# VTOL fixed-wing survey drone

## Who needs it
Survey crews map land that has no runway within reach. They need an unmanned aircraft that rises from a small clearing, flies long survey lines on a wing and lands where it started.

## Targets
- 150 kg class: take-off mass no more than 150 kg, with 24 kg of payload and energy for the full flight
- At least 3 hours of survey flight at 28 m/s or more
- At least 3 minutes of hover in each flight
- 40 aircraft a year

## Size
- Ready to fly: up to 8 m span, 5 m long and 1.25 m high
- For the road: no piece longer than 3.5 m
- Turning propellers stay at least 100 mm above the ground

## Loads
- Gusts and turns: 3.8 g, with a factor of 1.5 to failure
- Landing: 3 g on each leg's share of the weight, with half of that force sideways

## Safety
- The loss of one source of lift power must not end the hover.
- After the loss of one lift motor, the aircraft must still land under control.

## Environment
- Grass fields and rain
- Parked in the sun, with skins at up to 70 °C

## Must carry
- The crews' survey camera, counted in the payload: 1.8 kg, body 130 × 110 × 95 mm
- Its lens barrel is 80 mm across and reaches 56 mm below the base; it looks straight down.
- It is held by four M4 threads on 110 × 84 mm.

---

**What hover and endurance ask**

Three hours rules out flying on rotors alone. I size for 162 kg, because I doubt that the structure will come out light enough for 150. In four lift positions that is 397 N each. On a 914 mm disc the air must move at √(397 / (2 × 1.225 × 0.656)) = 15.7 m/s, which is 6.2 kW ideal. At 70% over all losses it is 8.9 kW a position, or 36 kW in total. Three hours of that is 108 kWh, and lithium packs give about 0.16 kWh/kg.

A wing at a lift-to-drag ratio of about 8 needs 200 N of thrust, so roughly 9 kW at the shaft. From batteries, three hours would still take 170 kg. Petrol at 0.45 kg/kWh takes about 12 kg. So batteries lift the aircraft and a petrol engine flies it. Tilting one set of propellers would save motors, but it puts a moving joint in every lift path. I keep the two systems apart.

Four single rotors lose the aircraft when one motor stops. Eight in a row need longer booms. I stack them in four coaxial pairs, two on each boom. Each drive then takes 4.5 kW against 5.2 kW continuous. With all the payload on its plate the front pairs bear 53%, and their drives take 4.9 kW. On 762 mm rotors even the average drive would need 5.4 kW. At about 3,700 rpm the front motors give 11 N m of their rated 12, directly on the rotor.

The booms stand 1,117 mm from the centre line and the rotors 1,186 mm fore and aft of the middle. Blade tips clear the wing's leading edge by 469 mm and its trailing edge by 319 mm. The pusher sits between the booms, so a tail on the fuselage is out. Two fins with a stabiliser across their tops close the booms into a frame.

**Wing, booms and the twist between them**

The wing has 3.8 m² in a 7.0 m span. At 162 kg that means a lift coefficient of 0.71 at 31 m/s, and a stall near 24 m/s.

Bending is left to bought carbon tubes. At 3.8 g half the lift is 3.0 kN, acting 1.28 m outside the wing bolts: 3.9 kN m, less 0.8 for the weight of the boom, rotors and tail. The 58 × 50.2 mm centre spar has a section modulus of 8,400 mm³, so it sees 370 MPa. The 50 × 44 mm joiner sees 1.77 kN × 0.94 m / 4,900 mm³ = 340 MPa.

The booms add a load that ordinary wings lack. A pitch correction of 200 N up at one pair and 200 N down at the other twists the centre wing by 474 N m a side. The polycarbonate skin has less than a tenth of the stiffness needed. A carbon box tube, 120 × 60 × 1.5 mm and wound at 45 degrees, gives about 28 kN m a radian, so it twists 1 degree. Doubled plywood ribs tie it to both spars.

Each boom bends on four 12 mm square carbon tubes in its corners. A pair at full thrust gives 800 N × 1.076 m = 860 N m at the front spar. Over 93 mm of height and two tubes a side that is 105 MPa. Plywood trusses take the shear, except beside the speed controllers, where it bends the tubes themselves and loads the shell. Aluminium frames tie the upper motor to the lower.

**Shells that carry little**

Laid-up carbon shells would carry these loads themselves and weigh less. I choose formed polycarbonate over a skeleton instead. At 40 a year one mould serves each shell, and nearly all of the skeleton is cut flat or bought as tube. The price is mass, which I return to below.

- **Skins and shells** are vacuum-formed and trimmed. They are 0.5 mm on wing and stabiliser, bonded to hollow foam cores, 1 mm on fins and booms, and 1.2 mm on the fuselage. Forming asks for draft: the boom's roof slopes by 1.5 degrees. One boom half, turned over, serves all four places.
- **Fuselage frames, ribs and webs** are laser-cut plywood. Two side beams carry packs and payload to the wing bolts. At 5.7 g each bears about 1.1 kN m: over 182 mm and 44 mm² that is 135 MPa in its carbon edges.
- **Wing tips, tail corners, cowl and control surfaces** are nylon printed in powder, since they are hollow or doubly curved. The hollow ones need openings to let the powder out.
- **Metal parts and tank**: motor plates are milled 6061, and the tail couplings are turned 7075. The fuel tank is rotomoulded polyethylene and holds about 20 litres, or 15 kg.

A main leg takes 1,870 N at 3 g. Splayed by 28 degrees, with half of that force sideways, it bends by 650 N m at its lower block. A 28 × 4 mm tube of 7075 then sees 410 MPa of about 500. The nose leg, 22 × 2 mm in hardened 42CrMo4, sees about 380 MPa when the horizontal force pushes its foot aft.

**Power, fuel and controls**

Four 12S packs of 17 Ah form two strings at 89 V. Hover draws 36 kW / 89 V = 404 A, rising to about 420 A as the packs sag to 86 V. One string alone sags twice as far, to 83 V, and has to give 36 kW / 83 V = 434 A. Packs rated at 25C would stop at 425 A, so I take 30C, which gives 30 × 17 = 510 A. Each string has its own 500 A fuse, contactor and switch, and each drive its own 125 A fuse. The feeds run through the centre wing to plugs that mate as the booms slide on.

The flat twin gives 16.2 kW at 7,500 rpm, or 20.6 N m, straight into a 711 mm pusher. It hangs on rubber behind a steel-faced firewall. Fuel hoses in the engine bay wear fire sleeves.

An aileron is 1.13 m long and 90 mm deep behind its hinge. At 44 m/s its hinge moment is about 0.101 m² × 0.09 m × 1,190 Pa × 0.3 = 3.2 N m. The servo is rated at 5 and works through equal 32 mm arms. The elevators ask about as much and the shorter rudders less. The throttle needs about 1 N m from the same type of servo.

Nylon grows in the sun, so each surface has 5 mm free at its ends and only one hinge locates it.

**Putting it together**

Frames, floors and side beams are bonded in a jig, and the shells close round them. Tank, packs and trays go in through the hatch, then the engine goes on from behind. The centre wing is lowered on to its fittings, its plugs mate on the way, and four M8 bolts hold it from above. The booms slide on to the spars and the outer wings' joiners slide into them; a tongue and one M6 screw lock each side. Threaded collars draw the tail into both booms. The first boom alone would tip the aircraft, so a trestle stands under the centre wing until the second is on. Lift motors, controllers and the servos of wing and tail come off from outside.

**Against the brief**

- **Take-off mass, 150 kg: missed.** Full fuel and payload leave about 110 kg for the empty aircraft. It comes to about 125 kg with cables and camera, so it takes off at 162 kg. Held to 150, it carries full fuel with under 12 kg of payload, or 24 kg with under 3 kg of fuel. For this and the payload, load-bearing shells of laid-up carbon, but of glass fibre over the satellite receivers and round the radio, must replace the polycarbonate and much of the skeleton, at the price of more handwork. Whether they save 12 kg, and what the safety changes add, has to be worked out.
- **Payload, 24 kg:** missed within 150 kg; with full fuel it is carried only at 162 kg.
- **Endurance and speed:** to be tested. I expect over 3.5 hours at 31 m/s.
- **Hover, 3 minutes:** to be tested. 80% of 3.0 kWh at 36 kW gives 4 minutes, or 2 on one string.
- **Size:** met, at 7.0 m span, 4.37 m length and 1.10 m height with the elevators up.
- **Road pieces:** met. The longest is a boom, 3.04 m with its rotors turned across.
- **Propeller clearance:** met standing on firm, level ground, where the pusher passes at 124 mm. A 3 g landing bends the legs and uses some of the 24 mm in hand, so that case is to be tested.
- **3.8 g:** to be tested. With the factor of 1.5 the centre spar needs 550 MPa, which the tube supplier must prove.
- **Landing:** to be tested. The main legs have a fifth in hand.
- **One source of lift power lost:** missed. One string bears the hover at 434 A, within its packs' 510 A and its 500 A fuse. But the fuse box where the strings meet, the autopilot and, with the engine off, the master switch remain single. A second autopilot, and a second battery and switch for the avionics, must take over if the first fail. Where they go, how they take over, and how to divide the fuse box so that no one fault cuts off both strings, have to be worked out.
- **One lift motor lost:** to be tested. The surviving partner gives at most 400 N where a loaded front position needs 421. The autopilot therefore has to be set to let its diagonal neighbour give way with it while the other two take more.
- **Grass fields:** not shown. A main foot is 28 mm across and bears 620 N at rest, or 1.0 MPa. Soft turf gives way under that, and the feet may sink by more than the pusher's 24 mm. Wider ones must be drawn.
- **Rain and sun:** to be tested. The lift motors' windings are open to the air.
- **40 a year:** open. The model's processes allow it, but whether the carbon shells can be laid up at that rate has to be worked out.
- **Camera:** met. Four M4 screws on 110 × 84 mm hold it, and its 80 mm barrel passes a 90 mm hole and ends 4 mm above a belly window with an 86 mm opening.

The engine bay's thin walls are a further weak spot. I estimate 0.73 MPa of shear at ultimate load, against buckling at 1.0 MPa or a little more. Whether that margin lasts with the skin at 70 °C has to be worked out before release.

**What must change before release**

The model that follows doesn't have the second autopilot, the second avionics supply, the divided fuse box, the carbon shells or the wider feet yet. The first three and the feet hold up its release. So do the carbon shells, since the brief allows no more than 150 kg.

design.py (build123d, millimetres) builds the pieces and their assembly, and ends with product, the parts list, where each made piece names the folder of its shop programs. Its other words: bodies: what moves as one, the first standing still; joins: how the copies of a body hold; joints: a tree, each at 0 in the pose drawn; loops: pins that close a linkage; cables: drawn only; order: each copy with the way it comes from, and how far; show: about six seconds of the product at work; yearly: how many are made in a year; spec: the ratings, loads, sizes and flows of such a product; drives: what moves each axis; tools: tool points with their payload; balances: it walks, flies, swims or balances. Part 1 of 5:

FILE: design.py
import functools
import math
from bisect import bisect

from build123d import *

# x runs along the span to the left wing, y aft from the middle of the four lift stations.
# Laminate would carry the bending of booms and fuselage and the wing's torsion itself; under PC, carbon tubes and plywood webs do
# Wing and tail skins are bonded all over to hollow foam cores, which hold their section and back their seams; the shop has no hot wire, so they are bought cut
# The fuselage's halves meet in a seam that is backed through the hatch with bonded tape, which is not drawn
# Its PC shells are painted inside and out with a fuel-proof two-pack paint, and no fitting that carries fuel is clamped on them

SEAM = 0.08  # half the bond line between two shells
BOND = 0.1  # bond line between a shell and what is glued into it
SLIP = 0.2  # play of a tube or tab in a cut hole
PLY, FRAME_PLY, WEB_PLY = 6, 9, 4
PITCHES = {2.5: 0.45, 3: 0.5, 4: 0.7, 5: 0.8, 6: 1.0, 8: 1.25}
CLEAR = {3: 3.4, 4: 4.5, 5: 5.5, 6: 6.6, 8: 9}

# Fuselage rows: y, half width, keel, crown, widest line, fullness above, fullness below
HULL = [(-1655, 14, 392, 420, 406, 2.0, 2.0),
        (-1630, 76, 366, 484, 412, 2.0, 2.1),
        (-1560, 123, 338, 566, 424, 2.1, 2.2),
        (-1430, 174, 290, 648, 440, 2.2, 2.5),
        (-1250, 213, 263, 726, 452, 2.3, 2.9),
        (-1000, 237, 262, 765, 460, 2.5, 3.3),
        (-750, 240, 262, 743, 460, 3.2, 3.6),
        (-520, 240, 262, 714, 460, 4.6, 3.8),
        (-200, 240, 262, 714, 460, 5.0, 3.8),
        (100, 240, 262, 714, 460, 5.0, 3.8),
        (260, 236, 268, 698, 464, 5.0, 3.8),
        (410, 222, 292, 662, 472, 4.6, 3.6),
        (540, 198, 324, 634, 478, 3.6, 3.2),
        (690, 140, 376, 590, 482, 2.6, 2.6)]
HULL_WALL, KEEL_VEE = 1.2, 0.03  # the belly rises from the keel, for draft
NOSE_Y, NOSE_Z, SPLIT_Y, COWL_Y, COWL_END = HULL[0][0], HULL[0][4], -520, 410, 660
SILL_Z = 505
HATCH_LINE = [(-1620, 572), (-1504, SILL_Z), (-614, SILL_Z), (SPLIT_Y, 612)]  # the hatch seam seen from the side
FAIRING_LINE = [(SPLIT_Y, 604), (-400, 617), (-270, 650)]
FAIRING_END, FAIRING_RIBS, TRIM_R = -195, (-490, -400, -310), 10
HATCH_SCREWS = [(-1200, 519), (-630, 519)]  # y, z
FAIRING_SCREWS = [(-444, 624), (-368, 637)]
SEAL, RIM_CLEAR, CROWN_SEAM = (16, 2, 0.4), 10, (-1579.2, 548.4)  # the hatch's seal: width, thickness, squeeze; y, z where the seam crosses the nose
COWL_SCREWS = [(COWL_Y + 14, 0), (COWL_Y + 14, 36)]  # y, angle from the widest line
COWL_LOW, INLET, INLET_D = 420, (500, 20), 90  # the cowl is open below, round the silencers
SCOOP, SCOOP_WALL, SCOOP_FLANGE = [(436, 60), (470, 60), (505, 55), (540, 40), (572, 12)], 1.5, 10  # y, radius
LUG_WIDE, LUG_THICK, LUG_SCREW = 22, 9, 10
FRONT_LUG, REAR_LUG, FAIRING_LUG, HATCH_TONGUE = (60, 420, 1500), (60, 2600, 600), (44, 185, 600), (44, 300, 150)  # length; crown along and across
SIDE_LUG, COWL_LUG = (44, 1200, 600), (44, 450, 80)
PORT_D, PORT_SHANK, STATIC_Y = 22, 12, -760

# Inside of the fuselage
NOSE_FRAME_Y, BAY_FRAME_Y, WING_FRAME_Y, GEAR_FRAME_Y, FIREWALL_Y = -1285, -900, -83, 230, 385  # aft faces
FLOOR_Z, FLOOR_HALF, BAY_TOP, FRAME_TOP = 318, 170, 556, 640
FIREWALL_TOP, FACING, FLANGE = 642, 0.4, (176, 1)  # the facing's flange: half width, bend radius
SQUEEZE = 0.3  # a seal is drawn this far into what it presses on
FRONT_TAB_X, REAR_TAB_X, TAB_WIDE = 90, 143, 50
WEB_X, WEB_TOP, WEB_CHIN, KEEL_FROM = FLOOR_HALF + BOND, 512, (70, 27), -1120  # the side webs' inner faces; their front corner, cut off; where the lower longerons begin
WEB_TENONS, WEB_TENON = {NOSE_FRAME_Y: [408], GEAR_FRAME_Y: [338, 435]}, 64  # their lower edges; their height
CHEEK, CHEEK_LAP = 2, 20  # doubles a web's tenon: thickness, lap on the web
WEB_HOLES = [(-1222, 420, 80), (-1090, 415, 120), (-945, 415, 110), (-790, 425, 120), (-615, 420, 120), (-440, 425, 100), (-265, 430, 90)]  # y, z, diameter; none under the wing
SHELF_DEEP, SHELF_TENONS, SHELF_TENON, NOSE_CROWN = 80, (-100, 0, 100), 64, (180, 530)  # the nose frame's raised middle: half width, top
BOLT_X, BOLT_YS, SEAT_Z = 195, (-65, 203), 645  # wing bolts, 4 x M8
FITTING, FITTING_OFF = (20, 30, 100), 18  # the bar; from the frame to the wing bolt
FITTING_BOLTS = (31, 51, 71, 91)  # below the seat
LINK_X, HOSE_Z, DECK_BEARER, MATING_GAP = 70, 598, (104, 30), 1  # wing connectors; their deck's bearers: x, height; the gap lets the fittings seat first
LANE_X, LANE_ZS, NOSE_LANE_X, SIDE_LANE_X, NOSE_UNIT_X = 195, (406, 414, 422, 430, 444), 146, 148, 90  # leads pass beside the packs and beside the payload
CAMERA_Y, WINDOW_D, WINDOW_HALF, RANGER_Y, RANGER_D = -370, 86, 54, -470, 30
SWITCH_YS, SWITCH_Z = (-385, -420, -455, -490), 460  # on the right side, from aft: master switch, two lift switches, ignition switch
CUP_Y, CUP, CUP_WALL, CUP_LIP, BARB = -260, (50, 24), 2, 6, (6, 4, 12)  # the filler cup: diameter, depth; a barb: outside, bore, length
MAST_AT, MAST_D, MAST_ZS, MAST_BORES, COLLAR_RIM = (-200, -210), 20, (225, 323), (-4.5, 4.5), 7  # the drain mast under the right side
DRAIN_D, DRAIN_X, DRAIN_YS = 6, 15, (90, 245)  # beside the keel's seam, under the tank and behind the gear frame
BEARER_X, BEARER_HIGH = 135, 34
PACK, PACK_Y = (80, 200, 150), -1090
LINER = 2
BATTERY_TRAY = (PACK[1] / 2 + LINER, 1.5, 1.5, 40)  # half length inside, sheet, bend radius, lip
TANK, TANK_Y, TANK_R, TANK_WALL, TANK_BEAD, BUNG_D, BUNG_Y = (330, 360, 200), -50, 35, 3, -15, 30, 40
STRAP_WIDE, STRAP_THICK, PACK_STRAPS, TANK_STRAPS = 25, 1.5, (-55, 55), (-75, 110)
POWER_Y, AVIONICS_Y, TRAY, TRAY_FEET, DAMPER = -865, -650, (320, 190), (148, 83), (16, 15)
PLATE_SCREWS, TEE_NUT = (110, 70), 5.5
CAMERA_SCREWS = (55, 42)
CONTACTOR_AT, FUSE_AT, BOX_AT, RELAY_AT, UNIT_FEET = (112, -5), (70, -62), (0, 58), (0, -10), 34  # on the power tray; contactor and fuse of the left string
BOARD, BOARD_AT, BOARD_HOLES = (210, 140), (-35, 0), [(x, y) for x in (-100, 0, 100) for y in (-65, 0, 65)]

# Legs
NOSE_LEG_D, NOSE_LEG_WALL, NOSE_LEG_TOP, TOE_R, TOE_ANGLE, TOE = 22, 2, 495, 44, 50, 33
MAIN_LEG_D, MAIN_LEG_WALL, MAIN_LEG, TRACK, SPLAY = 28, 4, 550, 350, 28
LEG_OFF, BLOCK, BLOCK_BOLTS, NOSE_STEP, MAIN_STEP, LEG_PIN = 20, (72, 46, 20), 26, 135, 150, 15
DOUBLER, DOUBLER_WIDE, DOUBLER_PAST = 2, 92, 22

# Cruise drive
THRUST_Z, ISOLATOR, ISOLATOR_AT, MOUNT_THICK, ENGINE_BOLTS = 480, (30, 25), (80, 62), 6, 38
HUB_Y, PUSHER_D, PUSHER_PITCH, PUSHER_HUB, PUSHER_BOLTS = 262, 711, 356, (76, 34), 24
THROTTLE_Y, THROTTLE_Z, BRACKET_BOLTS, CYLINDER_Y, CYLINDER_OFF = 140, 80, (18, 88), 85, 9
BAFFLE_THICK, BAFFLE_Z, BAFFLE_YS, BAFFLE_GAP, BAFFLE_TAB = 1, -22, (-26, 171), 6, (60, 92, -46)  # from the engine's back plate; the tab: x from, x to, z
BAFFLE_SEAL, MOUNT_SEAL = (1.5, 10), (12, 210)  # a strip: thickness, lap on the baffle; the bar ahead of the baffles: height, half width
BAFFLE_SCREWS, CLINCH = ((75, -36), (66, 8)), 5.4  # x, z: from the front through the mount into a clinch nut, and into an ear of the crankcase
IGNITION_AT, IGNITION_EARS, FILTER_AT = (-95, 608), (-51, 51), (60, 600)  # x, z on the firewall
FILTER_OFF = 40
FIREWALL_HOLES, FIREWALL_HOLE = [(-125, 545), (125, 545)], 26

# Boom rows: y, half width, half height, corner radius
BOOM_X, BOOM_Z, STATION_Y, BOOM_END = 1117, 678, 1186, 1575
BOOM_HALF, BOOM_R, POD_HALF, POD_HIGH, POD_R, POD_LONG, BOOM_WALL, BOOM_DRAFT = 55, 10, 80, 65, 20, 60, 1, 1.5
POD, BEAM = (POD_HALF, POD_HIGH, POD_R), (BOOM_HALF, BOOM_HALF, BOOM_R)
BOOM = [(-1402, 6, 6, 5), (-1386, 32, 26, 23), (-1350, 55, 44, 34), (-1298, 73, 59, 30), (-STATION_Y - POD_LONG, *POD), (-STATION_Y + POD_LONG, *POD),
        (-1030, 66, 60, 15), (-890, *BEAM), (890, *BEAM), (1030, 66, 60, 15), (STATION_Y - POD_LONG, *POD), (STATION_Y + POD_LONG, *POD),
        (1330, 66, 58, 24), (1430, 48, 47, 32), (1520, 40, 40, 39), (BOOM_END + 10, 40, 40, 39)]
ESC_Y, ESC, ESC_SCREWS, RECESS, RECESS_TAPER = 730, (280, 90), (133, 34), (244, 76, 18), 20
ESC_PLUG_Y, ESC_PLUG_D, ESC_WINDOW = 70, 26, 56
FORMER_THICK, FORMER_TOP, MOTOR_FRAME_THICK, MOTOR_FRAME_TOP = 8, 53, 10, 61.5
LONGERON, LONGERON_WALL, LONGERON_AT, LONGERON_HALF = 12, 1, (41.8, 46.6), 1246  # square tubes in the boom's four corners
SEAM_STRIP, SEAM_STRIP_SPAN, GUIDE = (20, 0.5), (-1350, 1430), (14, 1, 4.5, 52.9)  # guide: side, wall, from, to
PLATE_BOLTS, PLATE_D, PLATE_THICK, FOOT_D, FOOT_HIGH, SINK_D, LEAD_X, LEAD_D = 55, 146, 6, 9, 4, 13.5, 54, 26
MOTOR_PLUG = (20, 18)
FRAME_SLOT = (61.5, 71.5, -51, 51, 4)  # lightens a motor frame beside its screws: x from, to; z from, to; corner
PLATE_HUB, PLATE_RIM, PLATE_SPOKE, WINDOW_R = 66, 6, 20, 8  # the motor plate's windows lie between these
MOTOR_D, MOTOR_HIGH, MOTOR_BOLTS, BOSS_D, BOSS_HIGH = 144, 52, 30, 42, 8
ROTOR_D, ROTOR_PITCH, ROTOR_HUB, ROTOR_BOLTS, CLAMP = 914, 300, (54, 16), 15, (44, 4)
ROTOR_ANGLES = {(1, -1): (30, 44), (-1, -1): (-33, 102), (1, 1): (78, 25), (-1, 1): (47, -13)}  # side, end: upper, lower
VENT, VENT_D = (305, 26), 14
SIDE_PLATE_HIGH, SIDE_PLATE_BEVEL, TRUSS_CHORD, TRUSS_BAR, TRUSS_NODES = 98, 5, 12, 10, (range(-580, -150, 70), range(200, 560, 70))
BAY_PLATE_HIGH, BAY_PANELS, SIDE_LINER, ROOF_LINER = 96, 4, 80, (68, 8)  # between the outer former and the motor frame; the liners: height; width, thickness

# Tail coupling
COLLAR_D, COLLAR_Y, COLLAR_END, STUB_Y, COUPLING_THREAD, COUPLING_PITCH, LOCK_Y = 80, 1616, 1792, 1815, 72, 2, 1783
CONE_Y, CONE_END, CONE_DS, LIP_Y, TAIL_TUBE = 1620, 1640, (58, 64), 1650, (50, 47)
END_SCREWS, END_SCREW_Y = 8, BOOM_END - 8  # round the boom's end, through its shell into the ferrule
BOOM_TUBE_SPAN, SLEEVE_Y, LAND_Y, SOCKET_Y = (855, 1597), 1525, 1560, 1600  # the tube that carries the ferrule

# Wing: straight leading edge, chord plane at WING_Z
WING_Z, WING_LE, ROOT_CHORD, TIP_CHORD, SKIN, ROOT_GAP = 668, -260, 670, 425, 0.5, 0.3
CENTRE_HALF, ROOT_X, SPLICE_X, TIP_X = BOOM_X - BOOM_HALF - ROOT_GAP, BOOM_X + BOOM_HALF + ROOT_GAP, 2000, 3200
UPPER, LOWER, EDGE = 8, 4, SKIN + BOND  # angles of the flat rear faces; half the thickness of a trailing edge
SWEEP = math.degrees(math.atan((ROOT_CHORD - TIP_CHORD) / (TIP_X - ROOT_X)))
WINGLET_X, WINGLET_R, CANT, WINGLET_LIE = 3235, 190, 55, (-40, -44, -4)
WINGLET = [(0, -260, 165), (35, -258, 162), (95, -236, 160), (155, -182, 164), (217, -108, 174), (290, -28, 188), (360, 36, 198), (395, 66, 194), (412, 100, 170)]  # way, nose, tail
SPAR_Y, REAR_SPAR_Y, SPAR_Z = -110, 165, BOOM_Z - WING_Z  # spars, joiners, ribs and plugs
SPAR, REAR_SPAR, JOINER, REAR_JOINER, TIP_SPAR = (58, 50.2), (28, 25.2), (50, 44), (25, 22), (43.8, 41)
SLEEVE, REAR_SLEEVE, SPAR_HALF, LEAD_IN = (62, 58.2), (31, 28.2), BOOM_X + BOOM_HALF - 0.5, 1  # the centre spars run through the booms
TORQUE_RIBS = (BOLT_X - 29, 1004)  # each of two plies, which meet here
TORSION_TUBE, TORSION_AT, TORSION_SPAN = (120, 60, 1.5, 4), (12, 12), (TORQUE_RIBS[0] - FRAME_PLY, TORQUE_RIBS[1] + FRAME_PLY)  # wide, high, wall, corner; y, z
OUTER_RIBS, DUCT_D, ANTENNA_OFF = (1560, SPLICE_X - PLY / 2), 16, 790
CORE_WALL, CORE_NOSE, CORE_TAIL = 5, 20, 80  # walls and webs of the cores; their solid edges
NOSE_BRACES, REAR_BRACES = [(0, 0.5), (1, 0.5)], [(0, 1)]  # slanted webs in the wing's long bays: foot and head, as shares of a hollow's width
JOINER_SPAN, REAR_JOINER_SPAN, TIP_SPAR_SPAN = (850, OUTER_RIBS[1] + PLY), (950, OUTER_RIBS[0] + PLY), (1800, TIP_X + 2)
PLUG_Y, PLUG_D, PLUG_NOSE, TONGUE_Y, TONGUE, LOCK_X, LOCK_HOLE, BOLT_HOLE, LOOM_D, SPIGOT = 20, 50, 40, 100, (24, 6), 28.7, 12, 16, 64, 20
PLUG_PLATE, PLUG_BEARERS, TENON, PLUG_FLANGE = (SEAT_Z, 48), (-42, 42), 14, 3  # underside and half width; y from the plugs
DECK_TOP = PLUG_PLATE[0] - PLUG_FLANGE - PLY - MATING_GAP  # the sockets' faces: 19 of a plug's 20 enter when the wing is bolted down
LINK_Z = DECK_TOP - PLY - DECK_BEARER[1] / 2

# Tail
FIN_SWEEP, FIN_TE, WEDGE, TAIL_FLAT = 19, 2588, 6, 255  # trailing edge at the boom's height; half angle and length of the flat rear faces
FIN_ROWS = [(280, 2000), (BOOM_Z, 1900), (1000, 2170)]  # z, leading edge
STUB = [(STUB_Y, 40), (1900, 40), (2230, 38), (2340, 34), (2385, 26), (2410, 12)]  # y, radius
BLEND_RS, BLEND_NOSE, BLEND_SINK = {1: 110, -1: 35}, (45, 14), 1.5  # between stub and leading edge, above and below: radius; depth and half width of its nose; its ends dive in
FIN_SPAR_Y, FIN_SKIN, SHOE_HIGH, CORNER_R, SPIGOT_RIM = 2230, 1, 34, 62, 3
SHOE_DRAIN_D, SHOE_DRAIN_Y = 4, 2330  # lets out the rain that runs down the rudder's cove
STAB_Z, STAB_LE, STAB_CHORD, STAB_HALF = FIN_ROWS[-1][0] + CORNER_R, 2230, 485, BOOM_X - CORNER_R
STAB_SPAR, STAB_SPAR_Y, STAB_DUCT_Y, STAB_SPAR_HALF, SOCKET_WALL = (30, 27), 130, 245, STAB_HALF + SPIGOT, 4
TAIL_LEADS_Y, STUB_CLEAR = FIN_SPAR_Y + 50, 42

# Control surfaces share one section, hinge and servo installation
FLAP_CHORD, FLAP_WALL, FLAP_GAP, COVE, WEB_Y = 90, 1.1, 5, 6, 18  # the gap at each end lets the nylon grow in the sun
NOSE_R = (EDGE + FLAP_CHORD * math.tan(math.radians(WEDGE))) * math.cos(math.radians(WEDGE))
HORN_THICK, ARM, LINK, HINGE_THICK, HINGE_ROD, DOWEL_Y, DOWEL = 3, 32, 85, 4, 4, 36, (6, 60)
SET_COLLAR, SET_SCREW, END_PLAY = (8, 5), (2.5, 4), 0.5  # DIN 705 A 4
LUG_PAIR = (SET_COLLAR[1] + HINGE_THICK) / 2 + SLIP  # one hinge of each surface locates it; at the others the sintered segments may stray by 5
NOTCH = 2 * (LUG_PAIR + END_PLAY) + HINGE_THICK
AILERON_X, AILERON_HALF, ELEVATOR_HALF, RUDDER_Z, RUDDER_LOWER, RUDDER_UPPER = 2590, 562, 521, 735, 422, 252
SERVO, SERVO_OFF, SERVO_SCREWS = (50, 56, 26), 27, [(x, y) for x in (-47, -11) for y in (-21, 21)]
COVER_D, COVER_HOLE, COVER_THICK, COVER_SCREWS, RING = 102, 103.9, 1.2, 33, (120, 84, 3)  # the skin springs back behind a 104 hole saw


def sin(degrees):
    return math.sin(math.radians(degrees))


def cos(degrees):
    return math.cos(math.radians(degrees))


def tan(degrees):
    return math.tan(math.radians(degrees))


def corners(x, y):
    return [(a * x, b * y) for a in (-1, 1) for b in (-1, 1)]


def circle_of(radius, count, start=0):
    return [(radius * cos(start + 360 * k / count), radius * sin(start + 360 * k / count)) for k in range(count)]


def frame(origin, x_dir, z_dir):
    return Location(Plane(origin=origin, x_dir=x_dir, z_dir=z_dir))


def facing(origin, z_dir):
    return Location(Plane(origin=origin, z_dir=z_dir))


def blend(rows, s):
    """The values of rows at station s, on a smooth curve that never overshoots them."""
    rates = [[(v - u) / (b[0] - a[0]) for u, v in zip(a, b)] for a, b in zip(rows, rows[1:])]
    slopes = [rates[0], *([2 * p * q / (p + q) if p * q > 0 else 0 for p, q in zip(a, b)] for a, b in zip(rates, rates[1:])), rates[-1]]
    k = min(max(bisect([r[0] for r in rows], s) - 1, 0), len(rows) - 2)
    h = rows[k + 1][0] - rows[k][0]
    t = (s - rows[k][0]) / h
    return [(1 + 2 * t) * (1 - t) ** 2 * a + t * (1 - t) ** 2 * h * p + t * t * (3 - 2 * t) * b + t * t * (t - 1) * h * q
            for a, b, p, q in zip(rows[k], rows[k + 1], slopes[k], slopes[k + 1])][1:]


def nosed(rows, y):
    """As blend, for a body with a blunt nose at its first row."""
    return blend([(math.sqrt(r[0] - rows[0][0] + 1), *r[1:]) for r in rows], math.sqrt(y - rows[0][0] + 1))


def stations(nose, y0, y1, count):
    """Stations from y0 to y1 that crowd toward the nose."""
    a, b = math.sqrt(y0 - nose + 1), math.sqrt(y1 - nose + 1)
    return [y0, *((a + (b - a) * k / count) ** 2 + nose - 1 for k in range(1, count)), y1]


def spline(points):
    return Edge.make_spline([Vector(p) for p in points], parameters=[float(k) for k in range(len(points))])


def lines(*points):
    return [Edge.make_line(a, b) for a, b in zip(points, points[1:])]


def bore(at, along, d, depth, before=0):
    """The room of a drilled hole, from a point on the work."""
    return Solid.make_cylinder(d / 2, depth + before, Plane(origin=Vector(at) - Vector(along).normalized() * before, z_dir=along))


def tapped(at, along, d, depth):
    """A blind tapped hole: the thread, and the tap drill two pitches further."""
    return bore(at, along, d, depth, 1).fuse(bore(at, along, tap_drill(d), depth + 2 * PITCHES[d]))


def tap_drill(d):
    return round(d - PITCHES[d] + 0.01, 1)


# ---------------------------------------------------------------- fuselage surface

@functools.cache
def hull_row(y):
    return nosed(HULL, y)


def hull_point(y, angle, wall=0):
    """The point of the left side at this station and angle from the widest line, wall inside the skin, and the outward normal."""
    def level(x, at, z):
        half, keel, crown, mid, above, below = hull_row(at)
        high, n, vee = (crown - mid, above, 0) if z > mid else (mid - keel, below, KEEL_VEE)
        return (abs((1 - vee) * x / half) ** n + abs((z - mid) / high) ** n) ** (1 / n) + vee * abs(x / half)

    half, keel, crown, mid, *_ = hull_row(y)
    x, z = half * cos(angle), (crown - mid if angle > 0 else mid - keel) * sin(angle)
    size, e = level(x, y, mid + z), 0.01
    x, z = x / size, mid + z / size
    normal = Vector(level(x + e, y, z) - level(x - e, y, z), level(x, y + e, z) - level(x, y - e, z), level(x, y, z + e) - level(x, y, z - e)).normalized()
    aft = wall * max(0, 1 - (y - NOSE_Y) / 40)
    inward = (wall + normal.Y * aft) / (1 - normal.Y ** 2)
    return Vector(x - normal.X * inward, y + aft, z - normal.Z * inward), normal


def hull_angle(y, z):
    low, high = -90, 90
    for _ in range(30):
        mid = (low + high) / 2
        low, high = (mid, high) if hull_point(y, mid)[0].Z < z else (low, mid)
    return mid


def belly_height(x, y):
    low, high = -90, 0
    for _ in range(30):
        mid = (low + high) / 2
        low, high = (mid, high) if hull_point(y, mid)[0].X < abs(x) else (low, mid)
    return hull_point(y, mid)[0].Z


def hull_section(y, wall):
    points = [hull_point(y, -90 + 7.5 * k, wall)[0] for k in range(25)]
    return Wire([spline(points), spline([Vector(-p.X, p.Y, p.Z) for p in points[::-1]])])


def stretched(section, rows, y0, y1):
    """A body from y0 to y1, lofted row by row: one long loft would ripple."""
    ys = [y0, *(r[0] for r in rows if y0 + 15 < r[0] < y1 - 15), y1]
    level = lambda a, b: len({tuple(round(v, 3) for v in nosed(rows, y)) for y in (a, (a + b) / 2, b)}) == 1
    first, *rest = [Solid.make_loft([section(y) for y in stations(rows[0][0], a, b, 1 if level(a, b) else 4)], ruled=level(a, b)) for a, b in zip(ys, ys[1:])]
    return first.fuse(*rest)


@functools.cache
def hull_body(y0, y1, wall):
    return stretched(lambda y: hull_section(y, wall), HULL, max(y0 - wall, NOSE_Y), y1 + wall)


@functools.cache
def hull_shell(y0, y1):
    """The fuselage between two stations, less the room in it, which runs past open ends."""
    return hull_body(y0, y1, 0).cut(hull_body(y0, y1, HULL_WALL))


def frame_outline(aft, thick, wall=HULL_WALL + BOND):
    """What fits into the fuselage over a frame's thickness, drawn flat: x across, y the height."""
    pairs = [[hull_point(y, -90 + 5 * k, wall) for y in (aft - thick, aft)] for k in range(37)]
    points = [(p.X, p.Z) for p, _ in (a if a[1].Y < 0 else b for a, b in pairs)]
    return Face(Wire([spline(points), spline([(-x, z) for x, z in points[::-1]])]))


def side_cut(points, round_at=()):
    """A prism across the aircraft from (y, z) corners; some are rounded for the trimming cutter."""
    face = Face(Wire.make_polygon([(-300, y, z) for y, z in points]))
    picked = [v for v in face.vertices() if any(math.dist((v.Y, v.Z), p) < 0.01 for p in round_at)]
    return Solid.extrude(face.fillet_2d(TRIM_R, picked) if picked else face, (600, 0, 0))


def hatch_line(lift):
    """The hatch seam, moved up by half its gap (lift 1) or down (lift -1)."""
    return [(y, z + lift * (0.6 if k in (1, 2) else 0.75)) for k, (y, z) in enumerate(HATCH_LINE)]


def saddle_line():
    """The upper edge of the rear fuselage: under the fairing, then 1 below the wing."""
    under = [(WING_LE + y, WING_Z - h - 1) for y, h in foil(ROOT_CHORD, tan(LOWER), ROOT_CHORD / 2)[4:]]
    return [(y, z - 0.5) for y, z in FAIRING_LINE], under, [(300, under[-1][1] + (300 - under[-1][0]) * tan(LOWER)), (COWL_Y + 20, 640)]


# ---------------------------------------------------------------- boom surface

def boom_row(y, wall):
    """Station, half width, half height and corner radius of the boom, wall inside its skin."""
    half, high, r = nosed(BOOM, y)
    wider, higher, _ = ((b - a) / 0.02 for a, b in zip(nosed(BOOM, y - 0.01), nosed(BOOM, y + 0.01)))
    aft = wall * max(0, 1 - (y - BOOM[0][0]) / 25)
    less_wide, less_high = (wall * math.hypot(1, s) - s * aft for s in (wider, higher))
    return y + aft, half - less_wide, high - less_high, r - max(less_wide, less_high)


def boom_ring(y, wall, inner_x, steps):
    """The upper half of one side, from the parting outward: roof with draft, corner, flat side."""
    y, half, high, r = boom_row(y, wall)
    x, z = half - r, high - (half - r) * tan(BOOM_DRAFT) - r / cos(BOOM_DRAFT)
    turns = [(90 - BOOM_DRAFT) * (1 - k / steps) for k in range(steps + 1)]
    return [Vector(inner_x, y, high - inner_x * tan(BOOM_DRAFT)), *(Vector(x + r * cos(t), y, z + r * sin(t)) for t in turns)]


def boom_section(y, wall):
    a, b, c, d = boom_ring(y, wall, -1 if wall else SEAM, 2)
    h, g, f, e = (Vector(p.X, p.Y, -p.Z) for p in (a, b, c, d))
    return Wire([*lines(a, b), Edge.make_three_point_arc(b, c, d), *lines(d, e), Edge.make_three_point_arc(e, f, g), *lines(g, h, a)])


def boom_body(wall):
    return stretched(lambda y: boom_section(y, wall), BOOM, BOOM[0][0], BOOM_END + 2 * bool(wall))


def recess(y, wall):
    """The pocket for a speed controller; with a wall, what it takes from the room inside."""
    long, high, deep = RECESS
    ends = []
    for depth in (-2, deep + wall):
        more = wall / cos(RECESS_TAPER) - depth * tan(RECESS_TAPER)
        rim = Face.make_rect(long + 2 * more, high + 2 * more, Plane(origin=(BOOM_HALF - depth, y, 0), x_dir=(0, 1, 0), z_dir=(1, 0, 0)))
        ends.append(rim.fillet_2d(12 + more, rim.vertices()).outer_wire())
    return Solid.make_loft(ends, ruled=True)


def former_outline(y):
    a, b, c, d = ((p.X, p.Z) for p in boom_ring(y, BOOM_WALL + BOND, 0, 2))
    quarter = lambda u, v: [*lines(*((u * x, v * z) for x, z in (a, b))), Edge.make_three_point_arc(*((u * x, v * z) for x, z in (b, c, d)))]
    return Face(Wire([*(e for u, v in corners(1, 1) for e in quarter(u, v)), *lines(d, (d[0], -d[1])), *lines((-d[0], d[1]), (-d[0], -d[1]))]))


# ---------------------------------------------------------------- aerofoils

def foil(chord, slope, flat, wall=0, count=16):
    """One side of an aerofoil, wall inside the skin: (y, height) from the nose to where its flat rear face begins."""
    run, high = chord - flat, EDGE + flat * slope
    back = 0.38 * min(run, flat)
    guides = [Vector(p) for p in ((0, 0), (0, 0.42 * high + 0.08 * back), (0.22 * run, 1.1 * high), (run - back, high + back * slope), (run, high))]
    points = []
    for k in range(count + 1):
        t, level = k / count, guides
        while len(level) > 2:
            level = [a + (b - a) * t for a, b in zip(level, level[1:])]
        way = level[1] - level[0]
        p = level[0] + way * t + Vector(way.Y, -way.X).normalized() * wall
        points.append((p.X, p.Y))
    return points


def flat_height(chord, slope, y, wall=0):
    return EDGE + (chord - y) * slope - wall * math.hypot(1, slope)


def foil_point(chord, slope, flat, y, wall=0):
    """Height and gradient of one side, y behind the nose."""
    curve = foil(chord, slope, flat, wall, 80) + [(chord, flat_height(chord, slope, chord, wall))]
    (y0, h0), (y1, h1) = next(pair for pair in zip(curve, curve[1:]) if pair[1][0] > y)
    gradient = (h1 - h0) / (y1 - y0)
    return h0 + gradient * (y - y0), gradient


def half_foil(chord, slope, flat, wall, floor, count=16):
    """One side closed at the floor: the curved part, and the corners behind it."""
    curve = foil(chord, slope, flat, wall, count)
    curve[0] = (curve[0][0], floor)
    return curve, [(chord + (flat_height(chord, slope, chord, wall) - floor) / slope, floor)] if wall else [(chord, EDGE), (chord, floor)]


def half_section(plane, chord, slope, flat, wall, side):
    curve, rear = ([plane.from_local_coords((y, side * h)) for y, h in part] for part in half_foil(chord, slope, flat, wall, 0 if wall else SEAM))
    return Wire([spline(curve), *lines(curve[-1], *rear, curve[0])])


def full_section(plane, chord, slopes, flat, wall=0, cut=None):
    """Both sides; a rib or a room ends at cut, or where it has become 4 thick."""
    cut = cut or (chord - (2 * (wall - EDGE) + 4) / sum(slopes) if wall else chord)
    top, bottom = ([plane.from_local_coords((y, side * h)) for y, h in (*foil(chord, slope, flat, wall), (cut, flat_height(chord, slope, cut, wall)))] for side, slope in zip((1, -1), slopes))
    return Wire([spline(top[:-1]), *lines(top[-2], top[-1], bottom[-1], bottom[-2]), spline(bottom[-2::-1])])


def rib_outline(nose, chord, slopes, flat, cut=None, rim=0, skin=SKIN):
    """With a rim: the hollow that it leaves in a spigot."""
    return Face(full_section(Plane(origin=(nose, 0, 0)), chord, slopes, flat, skin + BOND + rim, cut and cut - nose - rim))


def wing_chord(x):
    return ROOT_CHORD - max(x - ROOT_X, 0) * tan(SWEEP)


def wing_slopes(x):
    return [tan(angle) * (cos(SWEEP) if x > BOOM_X else 1) for angle in (UPPER, LOWER)]


def wing_plane(x):
    return Plane(origin=(x, WING_LE, 0), x_dir=(0, 1, 0), z_dir=(1, 0, 0))


def wing_foil(x, side):
    """Plane, chord, slope and flat length of the upper (1) or lower (-1) side at x."""
    return wing_plane(x), wing_chord(x), wing_slopes(x)[side < 0], wing_chord(x) / 2


def stab_foil(x, side):
    return Plane(origin=(x, 0, 0), x_dir=(0, 1, 0), z_dir=(1, 0, 0)), STAB_CHORD, tan(WEDGE), TAIL_FLAT


def fin_tail(z):
    return FIN_TE + (z - BOOM_Z) * tan(FIN_SWEEP)


def fin_foil(z, side):
    (z0, y0), (z1, y1) = FIN_ROWS[:2] if z < BOOM_Z else FIN_ROWS[1:]
    nose = y0 + (y1 - y0) * (z - z0) / (z1 - z0)
    return Plane(origin=(0, nose, z), x_dir=(0, 1, 0), z_dir=(0, 0, -1)), fin_tail(z) - nose, tan(WEDGE) * cos(FIN_SWEEP), TAIL_FLAT


def panel(foil_at, places, wall, side):
    """One side of a wing or tail panel through these places; with a wall, the room in it, which runs past both ends."""
    past = 2 * bool(wall)
    return Solid.make_loft([half_section(*foil_at(s, side), wall, side) for s in (places[0] - past, *places[1:-1], places[-1] + past)], ruled=True)


def stub_rows(wall, count=28):
    """Station and radius along the boom stub of a fin."""
    ys = [STUB[-1][0] - (STUB[-1][0] - STUB[0][0] + 2 * bool(wall)) * (1 - k / count) ** 2 for k in range(count + 1)]
    slope = lambda y: (blend(STUB, y + 0.5)[0] - blend(STUB, y - 0.5)[0])
    return [(y, blend(STUB, y)[0] - wall * math.hypot(1, slope(y))) for y in ys]


def stub_body(wall, side):
    points = [Vector(0, y, BOOM_Z + r) for y, r in stub_rows(wall)]
    profile = Face(Wire([spline(points), *lines(points[-1], (0, points[-1].Y, BOOM_Z), (0, points[0].Y, BOOM_Z), points[0])]))
    whole = Solid.revolve(profile, 360, Axis((0, 0, BOOM_Z), (0, 1, 0))).rotate(Axis((0, 0, BOOM_Z), (0, 1, 0)), -90 * side)
    return whole.split(Plane(origin=(side * (0 if wall else SEAM), 0, 0), z_dir=(side, 0, 0)))


def blend_axis(up):
    """The axis round which the stub's back (1) or belly (-1) sweeps into the fin's leading edge, and the angle of that edge."""
    (z0, y0), (z1, y1), r = FIN_ROWS[1], FIN_ROWS[1 + up], BLEND_RS[up]
    angle, high = math.degrees(math.atan2(abs(z1 - z0), y1 - y0)), STUB[0][1] - BLEND_SINK + r
    return Axis((0, y0 + high / tan(angle) - (r - BLEND_SINK) / sin(angle), BOOM_Z + up * high), (up, 0, 0)), angle


def blend_body(wall, side, up):
    (deep, wide), (axis, angle) = BLEND_NOSE, blend_axis(up)
    plane = Plane(origin=axis.position - Vector(0, 0, up * (BLEND_RS[up] + deep)), x_dir=(0, 0, up), z_dir=(0, 1, 0))
    nose = Edge.make_ellipse(deep - wall, wide - wall, plane, -90, 90)
    whole = Solid.revolve(Face(Wire([nose, *lines(nose @ 1, nose @ 0)])), angle, axis)
    return whole.split(Plane(origin=(side * (0 if wall else SEAM), 0, 0), z_dir=(side, 0, 0)))


@functools.cache
def fin_body(wall, side):
    return panel(fin_foil, [z for z, _ in FIN_ROWS], wall, side).fuse(stub_body(wall, side)).fuse(*(blend_body(wall, side, up) for up in BLEND_RS))


# ---------------------------------------------------------------- hinge lines: x along the hinge, y aft, the horn toward -z

def aileron_hinge(side):
    """At the horn, in the coordinates of the wing."""
    y = WING_LE + wing_chord(AILERON_X) - FLAP_CHORD / cos(SWEEP)
    return Pos(side * AILERON_X, y, FLAP_CHORD * tan(UPPER - WEDGE)) * Rot(0, 0, -side * SWEEP) * Rot(WEDGE - UPPER, 0, 0)


def antenna_line(side):
    """The aileron's hinge line, carried inboard to the cover of a satellite receiver."""
    return aileron_hinge(side) * Pos(-side * ANTENNA_OFF, 0, 0)


def elevator_hinge(side):
    return Pos(side * (ELEVATOR_HALF + HORN_THICK / 2 + FLAP_GAP), STAB_CHORD - FLAP_CHORD, 0)


def rudder_hinge(side):
    """The horn points inboard; x runs down the left fin and up the right one."""
    return frame((0, fin_tail(RUDDER_Z) - FLAP_CHORD / cos(FIN_SWEEP), RUDDER_Z), (0, -side * sin(FIN_SWEEP), -side * cos(FIN_SWEEP)), (side, 0, 0))


def cover_place(hinge, hand, skin=SKIN):
    """The middle of the servo cover's outer face; z points into the panel, x to the servo's arm."""
    return hinge * Rot(WEDGE, 0, 0) * Pos(-hand * SERVO_OFF, -LINK, skin + BOND - COVER_THICK - NOSE_R) * Rot(0, 0, 90 - 90 * hand)


def cover_hole(hinge, hand):
    return Solid.make_cylinder(COVER_HOLE / 2, 8).moved(cover_place(hinge, hand) * Pos(0, 0, -4))


def servo_place(hinge, hand, skin=SKIN):
    return cover_place(hinge, hand, skin) * Pos(SERVO_OFF, 0, COVER_THICK + SERVO[2] / 2)


def servo_inlet(at, toward):
    """The last run of a lead into that face of a servo's case which looks most nearly this way."""
    long, wide, _ = SERVO
    middle, heading = Vector(-4 - long / 2, 0, 0), lambda v: (at * Pos(v.normalized())).position - at.position
    out = max((Vector(-long / 2, 0, 0), Vector(0, wide / 2, 0), Vector(0, -wide / 2, 0)), key=lambda v: heading(v).dot(Vector(toward)))
    return [(at * Pos(middle + out + out.normalized() * more)).position for more in (26, 0)]


def rod_way(hinge, start, along):
    """The hole through which a hinge rod is pushed in and drawn out."""
    return bore((0, 0, 0), (along, 0, 0), HINGE_ROD + 1, 200).moved(hinge * Pos(along * start, 0, 0))


def cove_corners(hinge, before, after):
    """The cut-out for a control surface in a skin: the corners of its two ends, at the skin's lip and behind the trailing edge."""
    a, b = -before - HORN_THICK / 2 - FLAP_GAP, after + HORN_THICK / 2 + FLAP_GAP
    return [(hinge * Pos(x, y, z)).position for x, y, z in ((a, FLAP_CHORD + 30, 0), (a, -COVE, 0), (b, -COVE, 0), (b, FLAP_CHORD + 30, 0))]


def cove(hinge, before, after, up):
    up = Vector(up)
    points = [p - up * (p.dot(up) + 50) for p in cove_corners(hinge, before, after)]
    face = Face(Wire.make_polygon(points))
    return Solid.extrude(face.fillet_2d(2, [v for v in face.vertices() if min((Vector(v) - p).length for p in points[1:3]) < 0.01]), up * 100)


def knuckles(length):
    """Where the hinges lie along a control surface segment."""
    return (length / 4, 3 * length / 4) if length > 300 else (length / 2,)


def hinge_places(before, after):
    return [-HORN_THICK / 2 - s for s in knuckles(before)] + [HORN_THICK / 2 + s for s in knuckles(after)]


def lug_places(before, after):
    """The first hinge has two lugs, with the rod's set collar between them."""
    first, *others = hinge_places(before, after)
    return [first - LUG_PAIR, first + LUG_PAIR, *others]


def flap_outline(wall=0):
    r, long = NOSE_R - wall, FLAP_CHORD - (22 if wall else 0)
    tail = (r - long * sin(WEDGE)) / cos(WEDGE)
    a, b = (r * sin(WEDGE), r * cos(WEDGE)), (r * sin(WEDGE), -r * cos(WEDGE))
    return Face(Wire([Edge.make_three_point_arc(a, (-r, 0), b), *lines(b, (long, -tail), (long, tail), a)]))


# ---------------------------------------------------------------- fuselage shells

def hull_hole(y, angle, side=1):
    """Where a hole square to the skin enters, and its direction."""
    p, n = hull_point(y, angle)
    return Vector(side * p.X, p.Y, p.Z), -Vector(side * n.X, n.Y, n.Z)


def main_leg_place(side):
    """The centre of the foot; z runs up the leg, y aft."""
    return Pos(side * TRACK, GEAR_FRAME_Y + DOUBLER + LEG_OFF, MAIN_LEG_D / 2) * Rot(0, -side * SPLAY, 0)


def nose_holes():
    """Drilled holes as entry, direction, diameter and depth."""
    static = (*hull_hole(STATIC_Y, hull_angle(STATIC_Y, SWITCH_Z)), 8.2, 5)
    return [((0, NOSE_Y, NOSE_Z), (0, 1, 0), PORT_SHANK + 0.5, 6), ((0, NOSE_FRAME_Y + LEG_OFF, 258), (0, 0, 1), NOSE_LEG_D + 2, 14), static]


def rear_holes(side):
    leg = main_leg_place(side)
    holes = [((leg * Pos(0, 0, 305)).position, (-side * sin(SPLAY), 0, cos(SPLAY)), MAIN_LEG_D + 2, 45),
             ((0, CAMERA_Y, 260), (0, 0, 1), WINDOW_D, 8), ((0, RANGER_Y, 260), (0, 0, 1), RANGER_D, 8)]  # camera and height sensor
    holes += [((side * DRAIN_X, y, belly_height(DRAIN_X, y)), (0, 0, 1), DRAIN_D, 5) for y in DRAIN_YS]
    if side < 0:  # switches, filler cup and drain mast
        holes += [(*hull_hole(y, hull_angle(y, SWITCH_Z), side), d, 5) for ys, d in ((SWITCH_YS, 6.2), ([CUP_Y], CUP[0] + 1)) for y in ys]
        holes += [((*MAST_AT, belly_height(*MAST_AT) - MAST_D / 2), (0, 0, 1), MAST_D + 1, MAST_D + 5)]
    return holes


def cover_screws(places):
    return [(*hull_hole(y, hull_angle(y, z), side), CLEAR[4], 5) for y, z in places for side in (1, -1)]


def hatch_holes():
    return cover_screws(HATCH_SCREWS)


def cowl_holes():
    return [(*hull_hole(*at, side), d, depth) for places, d, depth in ((COWL_SCREWS, CLEAR[4], 5), ([INLET], INLET_D, 16)) for at in places for side in (1, -1)]


def drilled(holes):
    return [bore(*hole, before=2) for hole in holes]


@functools.cache
def make_nose_half_left():
    line = hatch_line(-1)
    with BuildPart() as half:
        add(hull_shell(NOSE_Y, SPLIT_Y - SEAM))
        split(bisect_by=Plane.YZ.offset(SEAM))
        add(side_cut([*line, (SPLIT_Y + 10, line[-1][1] + 11), (SPLIT_Y + 10, 800), (line[0][0], 800)], line[1:3]), mode=Mode.SUBTRACT)
        add(drilled(nose_holes()), mode=Mode.SUBTRACT)
    return half.part


def make_nose_half_right():
    return mirror(make_nose_half_left(), Plane.YZ)


@functools.cache
def rear_half():
    front, under, rear = ([Vector(-300, *p) for p in part] for part in saddle_line())
    start, end = front[0] - Vector(0, 10, 1), rear[-1]
    opening = Wire([*lines(start, front[0]), Edge.make_three_point_arc(*front), *lines(front[-1], under[0]), spline(under),
                    *lines(under[-1], *rear, Vector(-300, end.Y, 800), Vector(-300, start.Y, 800), start)])
    with BuildPart() as half:
        add(hull_shell(SPLIT_Y + SEAM, COWL_Y - 0.4))
        split(bisect_by=Plane.YZ.offset(SEAM))
        add(Solid.extrude(Face(opening), (600, 0, 0)), mode=Mode.SUBTRACT)
    return half.part


def make_rear_half(side):
    with BuildPart() as half:
        add(rear_half() if side > 0 else rear_half().mirror(Plane.YZ))
        add(drilled(rear_holes(side)), mode=Mode.SUBTRACT)
    return half.part


def make_rear_half_left():
    return make_rear_half(1)


def make_rear_half_right():
    return make_rear_half(-1)


def make_hatch():
    line = hatch_line(1)
    with BuildPart() as hatch:
        add(hull_shell(-1610, SPLIT_Y - 0.6))
        add(side_cut([*line, (SPLIT_Y + 10, line[-1][1] + 11), (SPLIT_Y + 10, 200), (line[0][0], 200)]), mode=Mode.SUBTRACT)
        add(drilled(hatch_holes()), mode=Mode.SUBTRACT)
    return hatch.part

def make_wing_fairing():
    """Carries the hatch's lines on to the wing; it lifts off, and the payload comes out under it."""
    edge = [Vector(-300, y, z + 0.5) for y, z in FAIRING_LINE]
    start, end = edge[0] - Vector(0, 10, 1), Vector(-300, FAIRING_END + 10, edge[-1].Z)
    below = Wire([*lines(start, edge[0]), Edge.make_three_point_arc(*edge), *lines(edge[-1], end, Vector(-300, end.Y, 200), Vector(-300, start.Y, 200), start)])
    wing = full_section(Plane(origin=(-300, WING_LE, WING_Z), x_dir=(0, 1, 0), z_dir=(1, 0, 0)), ROOT_CHORD, wing_slopes(0), ROOT_CHORD / 2, -SLIP, ROOT_CHORD)
    with BuildPart() as fairing:
        add(hull_shell(SPLIT_Y + 0.6, FAIRING_END))
        with Locations(*[(x, -360, 690) for x in (-100, 0, 100)]):  # webs that stand on the wing, and ribs across them
            Box(3, 300, 45)
        for y in FAIRING_RIBS:
            with BuildSketch(Plane.XZ.offset(-y)):
                add(frame_outline(y, 3, HULL_WALL / 2))
                add(frame_outline(y, 3, 22), mode=Mode.SUBTRACT)
            extrude(amount=3)
        add(Solid.extrude(Face(below), (600, 0, 0)), mode=Mode.SUBTRACT)
        add(Solid.extrude(Face(wing), (600, 0, 0)), mode=Mode.SUBTRACT)
        add(side_cut([(WING_LE - 0.5, 600), (0, 600), (0, WING_Z + 6), (WING_LE - 0.5, WING_Z + 6)]), mode=Mode.SUBTRACT)
        add(drilled(cover_screws(FAIRING_SCREWS)), mode=Mode.SUBTRACT)
    return fairing.part


@functools.cache
def make_hatch_seal_left():
    """Bonded inside the rim, it stands up behind the seam, and the hatch presses on it."""
    wide, thick, squeeze = SEAL
    end = SPLIT_Y - FRAME_PLY / 2 - 0.5
    with BuildPart() as seal:
        add(hull_body(-1610, SPLIT_Y, HULL_WALL - squeeze))
        add(side_cut([*((y, z - wide / 2) for y, z in HATCH_LINE), *((y, z + wide / 2) for y, z in HATCH_LINE[::-1])]), mode=Mode.INTERSECT)
        add(hull_body(-1610, SPLIT_Y, HULL_WALL - squeeze + thick), mode=Mode.SUBTRACT)
        split(bisect_by=Plane.YZ.offset(LUG_WIDE / 2 + 0.5))
        split(bisect_by=Plane.XZ.offset(-end))
    return seal.part


def make_cowl():
    """Of nylon, which bears the carburettor's mist."""
    with BuildPart() as cowl:
        add(hull_shell(COWL_Y + 0.4, COWL_END))
        split(bisect_by=Plane.XY.offset(COWL_LOW))
        add(drilled(cowl_holes()), mode=Mode.SUBTRACT)
    return cowl.part


def scoop_body(more, front=0, rear=0):
    rows = [(SCOOP[0][0] - front, SCOOP[0][1]), *SCOOP[1:-1], (SCOOP[-1][0] + rear, SCOOP[-1][1])]
    return Solid.make_loft([Wire.make_circle(r + more, Plane(origin=hull_point(y, INLET[1])[0], x_dir=(-1, 0, 0), z_dir=(0, 1, 0))) for y, r in rows])


@functools.cache
def make_scoop_left():
    """Rams cooling air into the room above the baffles; its flange is bonded on the cowl."""
    with BuildPart() as scoop:
        add(scoop_body(SCOOP_FLANGE, 1, SCOOP_FLANGE))
        add(hull_body(COWL_Y, COWL_END, -2 * BOND - SCOOP_WALL), mode=Mode.INTERSECT)
        add(scoop_body(0))
        add(scoop_body(-SCOOP_WALL, 3, -2), mode=Mode.SUBTRACT)
        add(hull_body(COWL_Y, COWL_END, -2 * BOND), mode=Mode.SUBTRACT)
    return scoop.part


def make_scoop_right():
    return mirror(make_scoop_left(), Plane.YZ)


# ---------------------------------------------------------------- boom shell

def end_screws():
    """Where each bears on the boom's skin, and its direction."""
    return [(Vector(x, END_SCREW_Y, z), -Vector(x, 0, z).normalized()) for x, z in circle_of(COLLAR_D / 2 + 0.4, END_SCREWS, 180 / END_SCREWS)]


def boom_holes():
    """Alike above and below, so that one half serves both sides of both booms."""
    inward = (-1, 0, 0)
    holes = [((BOOM_HALF, y, 0), inward, d, 4) for y, d in ((SPAR_Y, SPAR[0] + 2), (REAR_SPAR_Y, REAR_SPAR[0] + 2), (PLUG_Y, PLUG_NOSE + 6), (TONGUE_Y, 30))]
    for end in (-1, 1):
        holes += [((BOOM_HALF - RECESS[2], end * ESC_Y + k * ESC_PLUG_Y / 2, 0), inward, ESC_WINDOW, 4) for k in range(-2, 3)]  # a window for a controller's plugs and leads
        holes += [((BOOM_HALF, VENT[0], end * VENT[1]), inward, VENT_D, 4)]
        holes += [((BOOM_HALF, end * ESC_Y + y, z), inward, CLEAR[4], 4) for y, z in corners(*ESC_SCREWS)]
        for up in (-1, 1):
            holes += [((PLATE_BOLTS, end * STATION_Y + y, up * POD_HIGH), (0, 0, -up), FOOT_D + 1.5, 6) for y in (-PLATE_BOLTS, PLATE_BOLTS)]
            holes += [((LEAD_X, end * STATION_Y, up * POD_HIGH), (0, 0, -up), LEAD_D, 6)]
        holes += [((LOCK_X, TONGUE_Y, end * BOOM_HALF), (0, 0, -end), LOCK_HOLE, 6)]  # above for the lock screw, below a drain
    return holes + [(at, along, CLEAR[4], 4) for at, along in end_screws() if at.X > 0]


def make_boom_half():
    with BuildPart() as half:
        add(boom_body(0))
        add([recess(end * ESC_Y, 0) for end in (-1, 1)], mode=Mode.SUBTRACT)
        add(boom_body(BOOM_WALL).cut(*[recess(end * ESC_Y, BOOM_WALL) for end in (-1, 1)]), mode=Mode.SUBTRACT)
        add(drilled(boom_holes()), mode=Mode.SUBTRACT)
    return half.part


# ---------------------------------------------------------------- wing and tail shells

CENTRE_SPAN, INNER_SPAN, OUTER_SPAN, STAB_SPAN = (-CENTRE_HALF, CENTRE_HALF), (ROOT_X, SPLICE_X - SEAM), (SPLICE_X + SEAM, TIP_X - SEAM), (-STAB_HALF + SEAM, STAB_HALF - SEAM)


def make_skin(foil_at, span, side, cuts=()):
    with BuildPart() as skin:
        add(panel(foil_at, span, 0, side))
        add(panel(foil_at, span, SKIN, side), mode=Mode.SUBTRACT)
        for cut in cuts:
            add(cut, mode=Mode.SUBTRACT)
    return skin.part


def centre_holes(side):
    """Above: the four wing bolts. Below: their seats and the two plugs"""
    if side > 0:
        return [((s * BOLT_X, y, 58), (0, 0, -1), BOLT_HOLE, 35) for s in (-1, 1) for y in BOLT_YS]
    return [((s * x, y, -32), (0, 0, 1), d, 22) for s in (-1, 1) for x, y, d in (*((BOLT_X, y, 58) for y in BOLT_YS), (LINK_X, PLUG_Y, LOOM_D))]


def make_centre_skin_upper():
    return make_skin(wing_foil, CENTRE_SPAN, 1, drilled(centre_holes(1)))


def make_centre_skin_lower():
    return make_skin(wing_foil, CENTRE_SPAN, -1, drilled(centre_holes(-1)))


# Each outer wing is skinned in two lengths, which fit the router's table
@functools.cache
def make_root_skin_upper_left():
    return make_skin(wing_foil, INNER_SPAN, 1)


@functools.cache
def make_root_skin_lower_left():
    return make_skin(wing_foil, INNER_SPAN, -1, [cover_hole(antenna_line(1), 1)])


@functools.cache
def make_tip_skin_upper_left():
    return make_skin(wing_foil, OUTER_SPAN, 1, [cove(aileron_hinge(1), AILERON_HALF, AILERON_HALF, (0, 0, 1))])


@functools.cache
def make_tip_skin_lower_left():
    return make_skin(wing_foil, OUTER_SPAN, -1, [cove(aileron_hinge(1), AILERON_HALF, AILERON_HALF, (0, 0, 1)), cover_hole(aileron_hinge(1), 1)])


def make_root_skin_upper_right():
    return mirror(make_root_skin_upper_left(), Plane.YZ)


def make_root_skin_lower_right():
    return mirror(make_root_skin_lower_left(), Plane.YZ)


def make_tip_skin_upper_right():
    return mirror(make_tip_skin_upper_left(), Plane.YZ)


def make_tip_skin_lower_right():
    return mirror(make_tip_skin_lower_left(), Plane.YZ)


def stab_cove():
    return Solid.make_box(2 * STAB_HALF + 20, 200, 100, Plane(origin=(-STAB_HALF - 10, STAB_CHORD - FLAP_CHORD - COVE, -50)))


def make_stabiliser_skin_upper():
    return make_skin(stab_foil, STAB_SPAN, 1, [stab_cove()])


def make_stabiliser_skin_lower():
    return make_skin(stab_foil, STAB_SPAN, -1, [stab_cove(), *(cover_hole(elevator_hinge(s), s) for s in (1, -1))])


def make_fin_skin(side):
    """The outer (1) or inner (-1) half of the left fin, with its half of the boom stub."""
    with BuildPart() as skin:
        add(fin_body(0, side))
        add(fin_body(FIN_SKIN, side), mode=Mode.SUBTRACT)
        add(cove(rudder_hinge(1), RUDDER_UPPER, RUDDER_LOWER, (1, 0, 0)), mode=Mode.SUBTRACT)
        if side < 0:
            add(cover_hole(rudder_hinge(1), 1), mode=Mode.SUBTRACT)
    return skin.part


@functools.cache
def make_fin_skin_outer_left():
    return make_fin_skin(1)


@functools.cache
def make_fin_skin_inner_left():
    return make_fin_skin(-1)


def make_fin_skin_outer_right():
    return mirror(make_fin_skin_outer_left(), Plane.YZ)


def make_fin_skin_inner_right():
    return mirror(make_fin_skin_inner_left(), Plane.YZ)


# ---------------------------------------------------------------- tips, corners and control surfaces

def winglet_place(side):
    """The winglet's own axes in the wing: y along its length, z through its thickness."""
    roll, yaw, twist = WINGLET_LIE
    return Pos(side * TIP_X, 0, 0) * Rot(0, side * roll, 0) * Rot(0, 0, side * yaw) * Rot(0, side * twist, 0)


def winglet_plane(origin, cant=0):
    return Plane(winglet_place(1).inverse() * frame(origin, (0, 1, 0), (cos(cant), 0, sin(cant))))


def winglet_section(way, wall):
    nose, tail = blend(WINGLET, way)
    nose += 3 * wall  # the swept nose needs more than the wall
    straight, arc = WINGLET_X - TIP_X, math.radians(CANT) * WINGLET_R
    angle, beyond = math.degrees(min(max(way - straight, 0), arc) / WINGLET_R), max(way - straight - arc, 0)
    x = TIP_X + SEAM + min(way, straight) + WINGLET_R * sin(angle) + beyond * cos(CANT)
    z = WINGLET_R * (1 - cos(angle)) + beyond * sin(CANT)
    thin = 1 - 0.3 * way / WINGLET[-1][0]
    return full_section(winglet_plane((x, nose, z), angle), tail - nose, [s * thin for s in wing_slopes(TIP_X)], (tail - nose) / 2, wall)


@functools.cache
def make_winglet_left():
    ways = [WINGLET[-1][0] * (0.6 * sin(90 * k / 16) + 0.4 * k / 16) for k in range(17)]
    section = WING_LE, TIP_CHORD, wing_slopes(TIP_X), TIP_CHORD / 2, WING_LE + TIP_CHORD - FLAP_CHORD - 30
    with BuildPart() as winglet:
        add(Solid.make_loft([winglet_section(way, 0) for way in ways]))
        add(Solid.make_loft([winglet_section(way, 1.4) for way in (3, *ways[1:13])]), mode=Mode.SUBTRACT)
        with BuildSketch(winglet_plane((TIP_X + SEAM, 0, 0))):  # hollow spigot with a socket for the spar
            add(rib_outline(*section))
        extrude(amount=-SPIGOT)
        with BuildSketch(winglet_plane((TIP_X + 8, 0, 0))):
            add(rib_outline(*section, SPIGOT_RIM))
            with Locations((SPAR_Y, SPAR_Z)):
                Circle(TIP_SPAR[0] / 2 + SOCKET_WALL, mode=Mode.SUBTRACT)
            with Locations((-20, 0)):
                Rectangle(SPIGOT_RIM, 100, mode=Mode.SUBTRACT)
        extrude(amount=-SPIGOT - 10, mode=Mode.SUBTRACT)
        seat = bore((TIP_SPAR_SPAN[1] + SLIP, SPAR_Y, SPAR_Z), (-1, 0, 0), TIP_SPAR[0] + 2 * SLIP, 2 * SPIGOT)  # the tip spar ends in it
        add([cut.moved(winglet_place(1).inverse()) for cut in (seat, rod_way(aileron_hinge(1), AILERON_HALF, 1))], mode=Mode.SUBTRACT)
    return winglet.part


def make_winglet_right():
    return mirror(make_winglet_left(), Plane.YZ)


def corner_section(angle, wall):
    z, nose = FIN_ROWS[-1]
    tail = fin_tail(z) + (STAB_LE + STAB_CHORD - fin_tail(z)) * sin(angle)
    nose += (STAB_LE - nose) * sin(angle)
    slope = tan(WEDGE) * cos(FIN_SWEEP * cos(angle))
    origin = ((CORNER_R - SEAM) * (cos(angle) - 1), nose, z + SEAM + (CORNER_R - SEAM) * sin(angle))
    return full_section(Plane(origin=origin, x_dir=(0, 1, 0), z_dir=(sin(angle), 0, -cos(angle))), tail - nose, (slope, slope), TAIL_FLAT, wall)


def stab_rib_outline(rim=0):
    return rib_outline(0, STAB_CHORD, [tan(WEDGE)] * 2, TAIL_FLAT, STAB_CHORD - FLAP_CHORD - WEB_Y - WEB_PLY - BOND, rim)


def stab_rib_face():
    with BuildSketch() as rib:
        add(stab_rib_outline())
        with Locations((STAB_SPAR_Y, 0)):
            Circle((STAB_SPAR[0] + SLIP) / 2, mode=Mode.SUBTRACT)
        for y, long in ((70, 66), (255, 130)):
            with Locations((y, 0)):
                SlotOverall(long, 26, mode=Mode.SUBTRACT)
    return rib.sketch
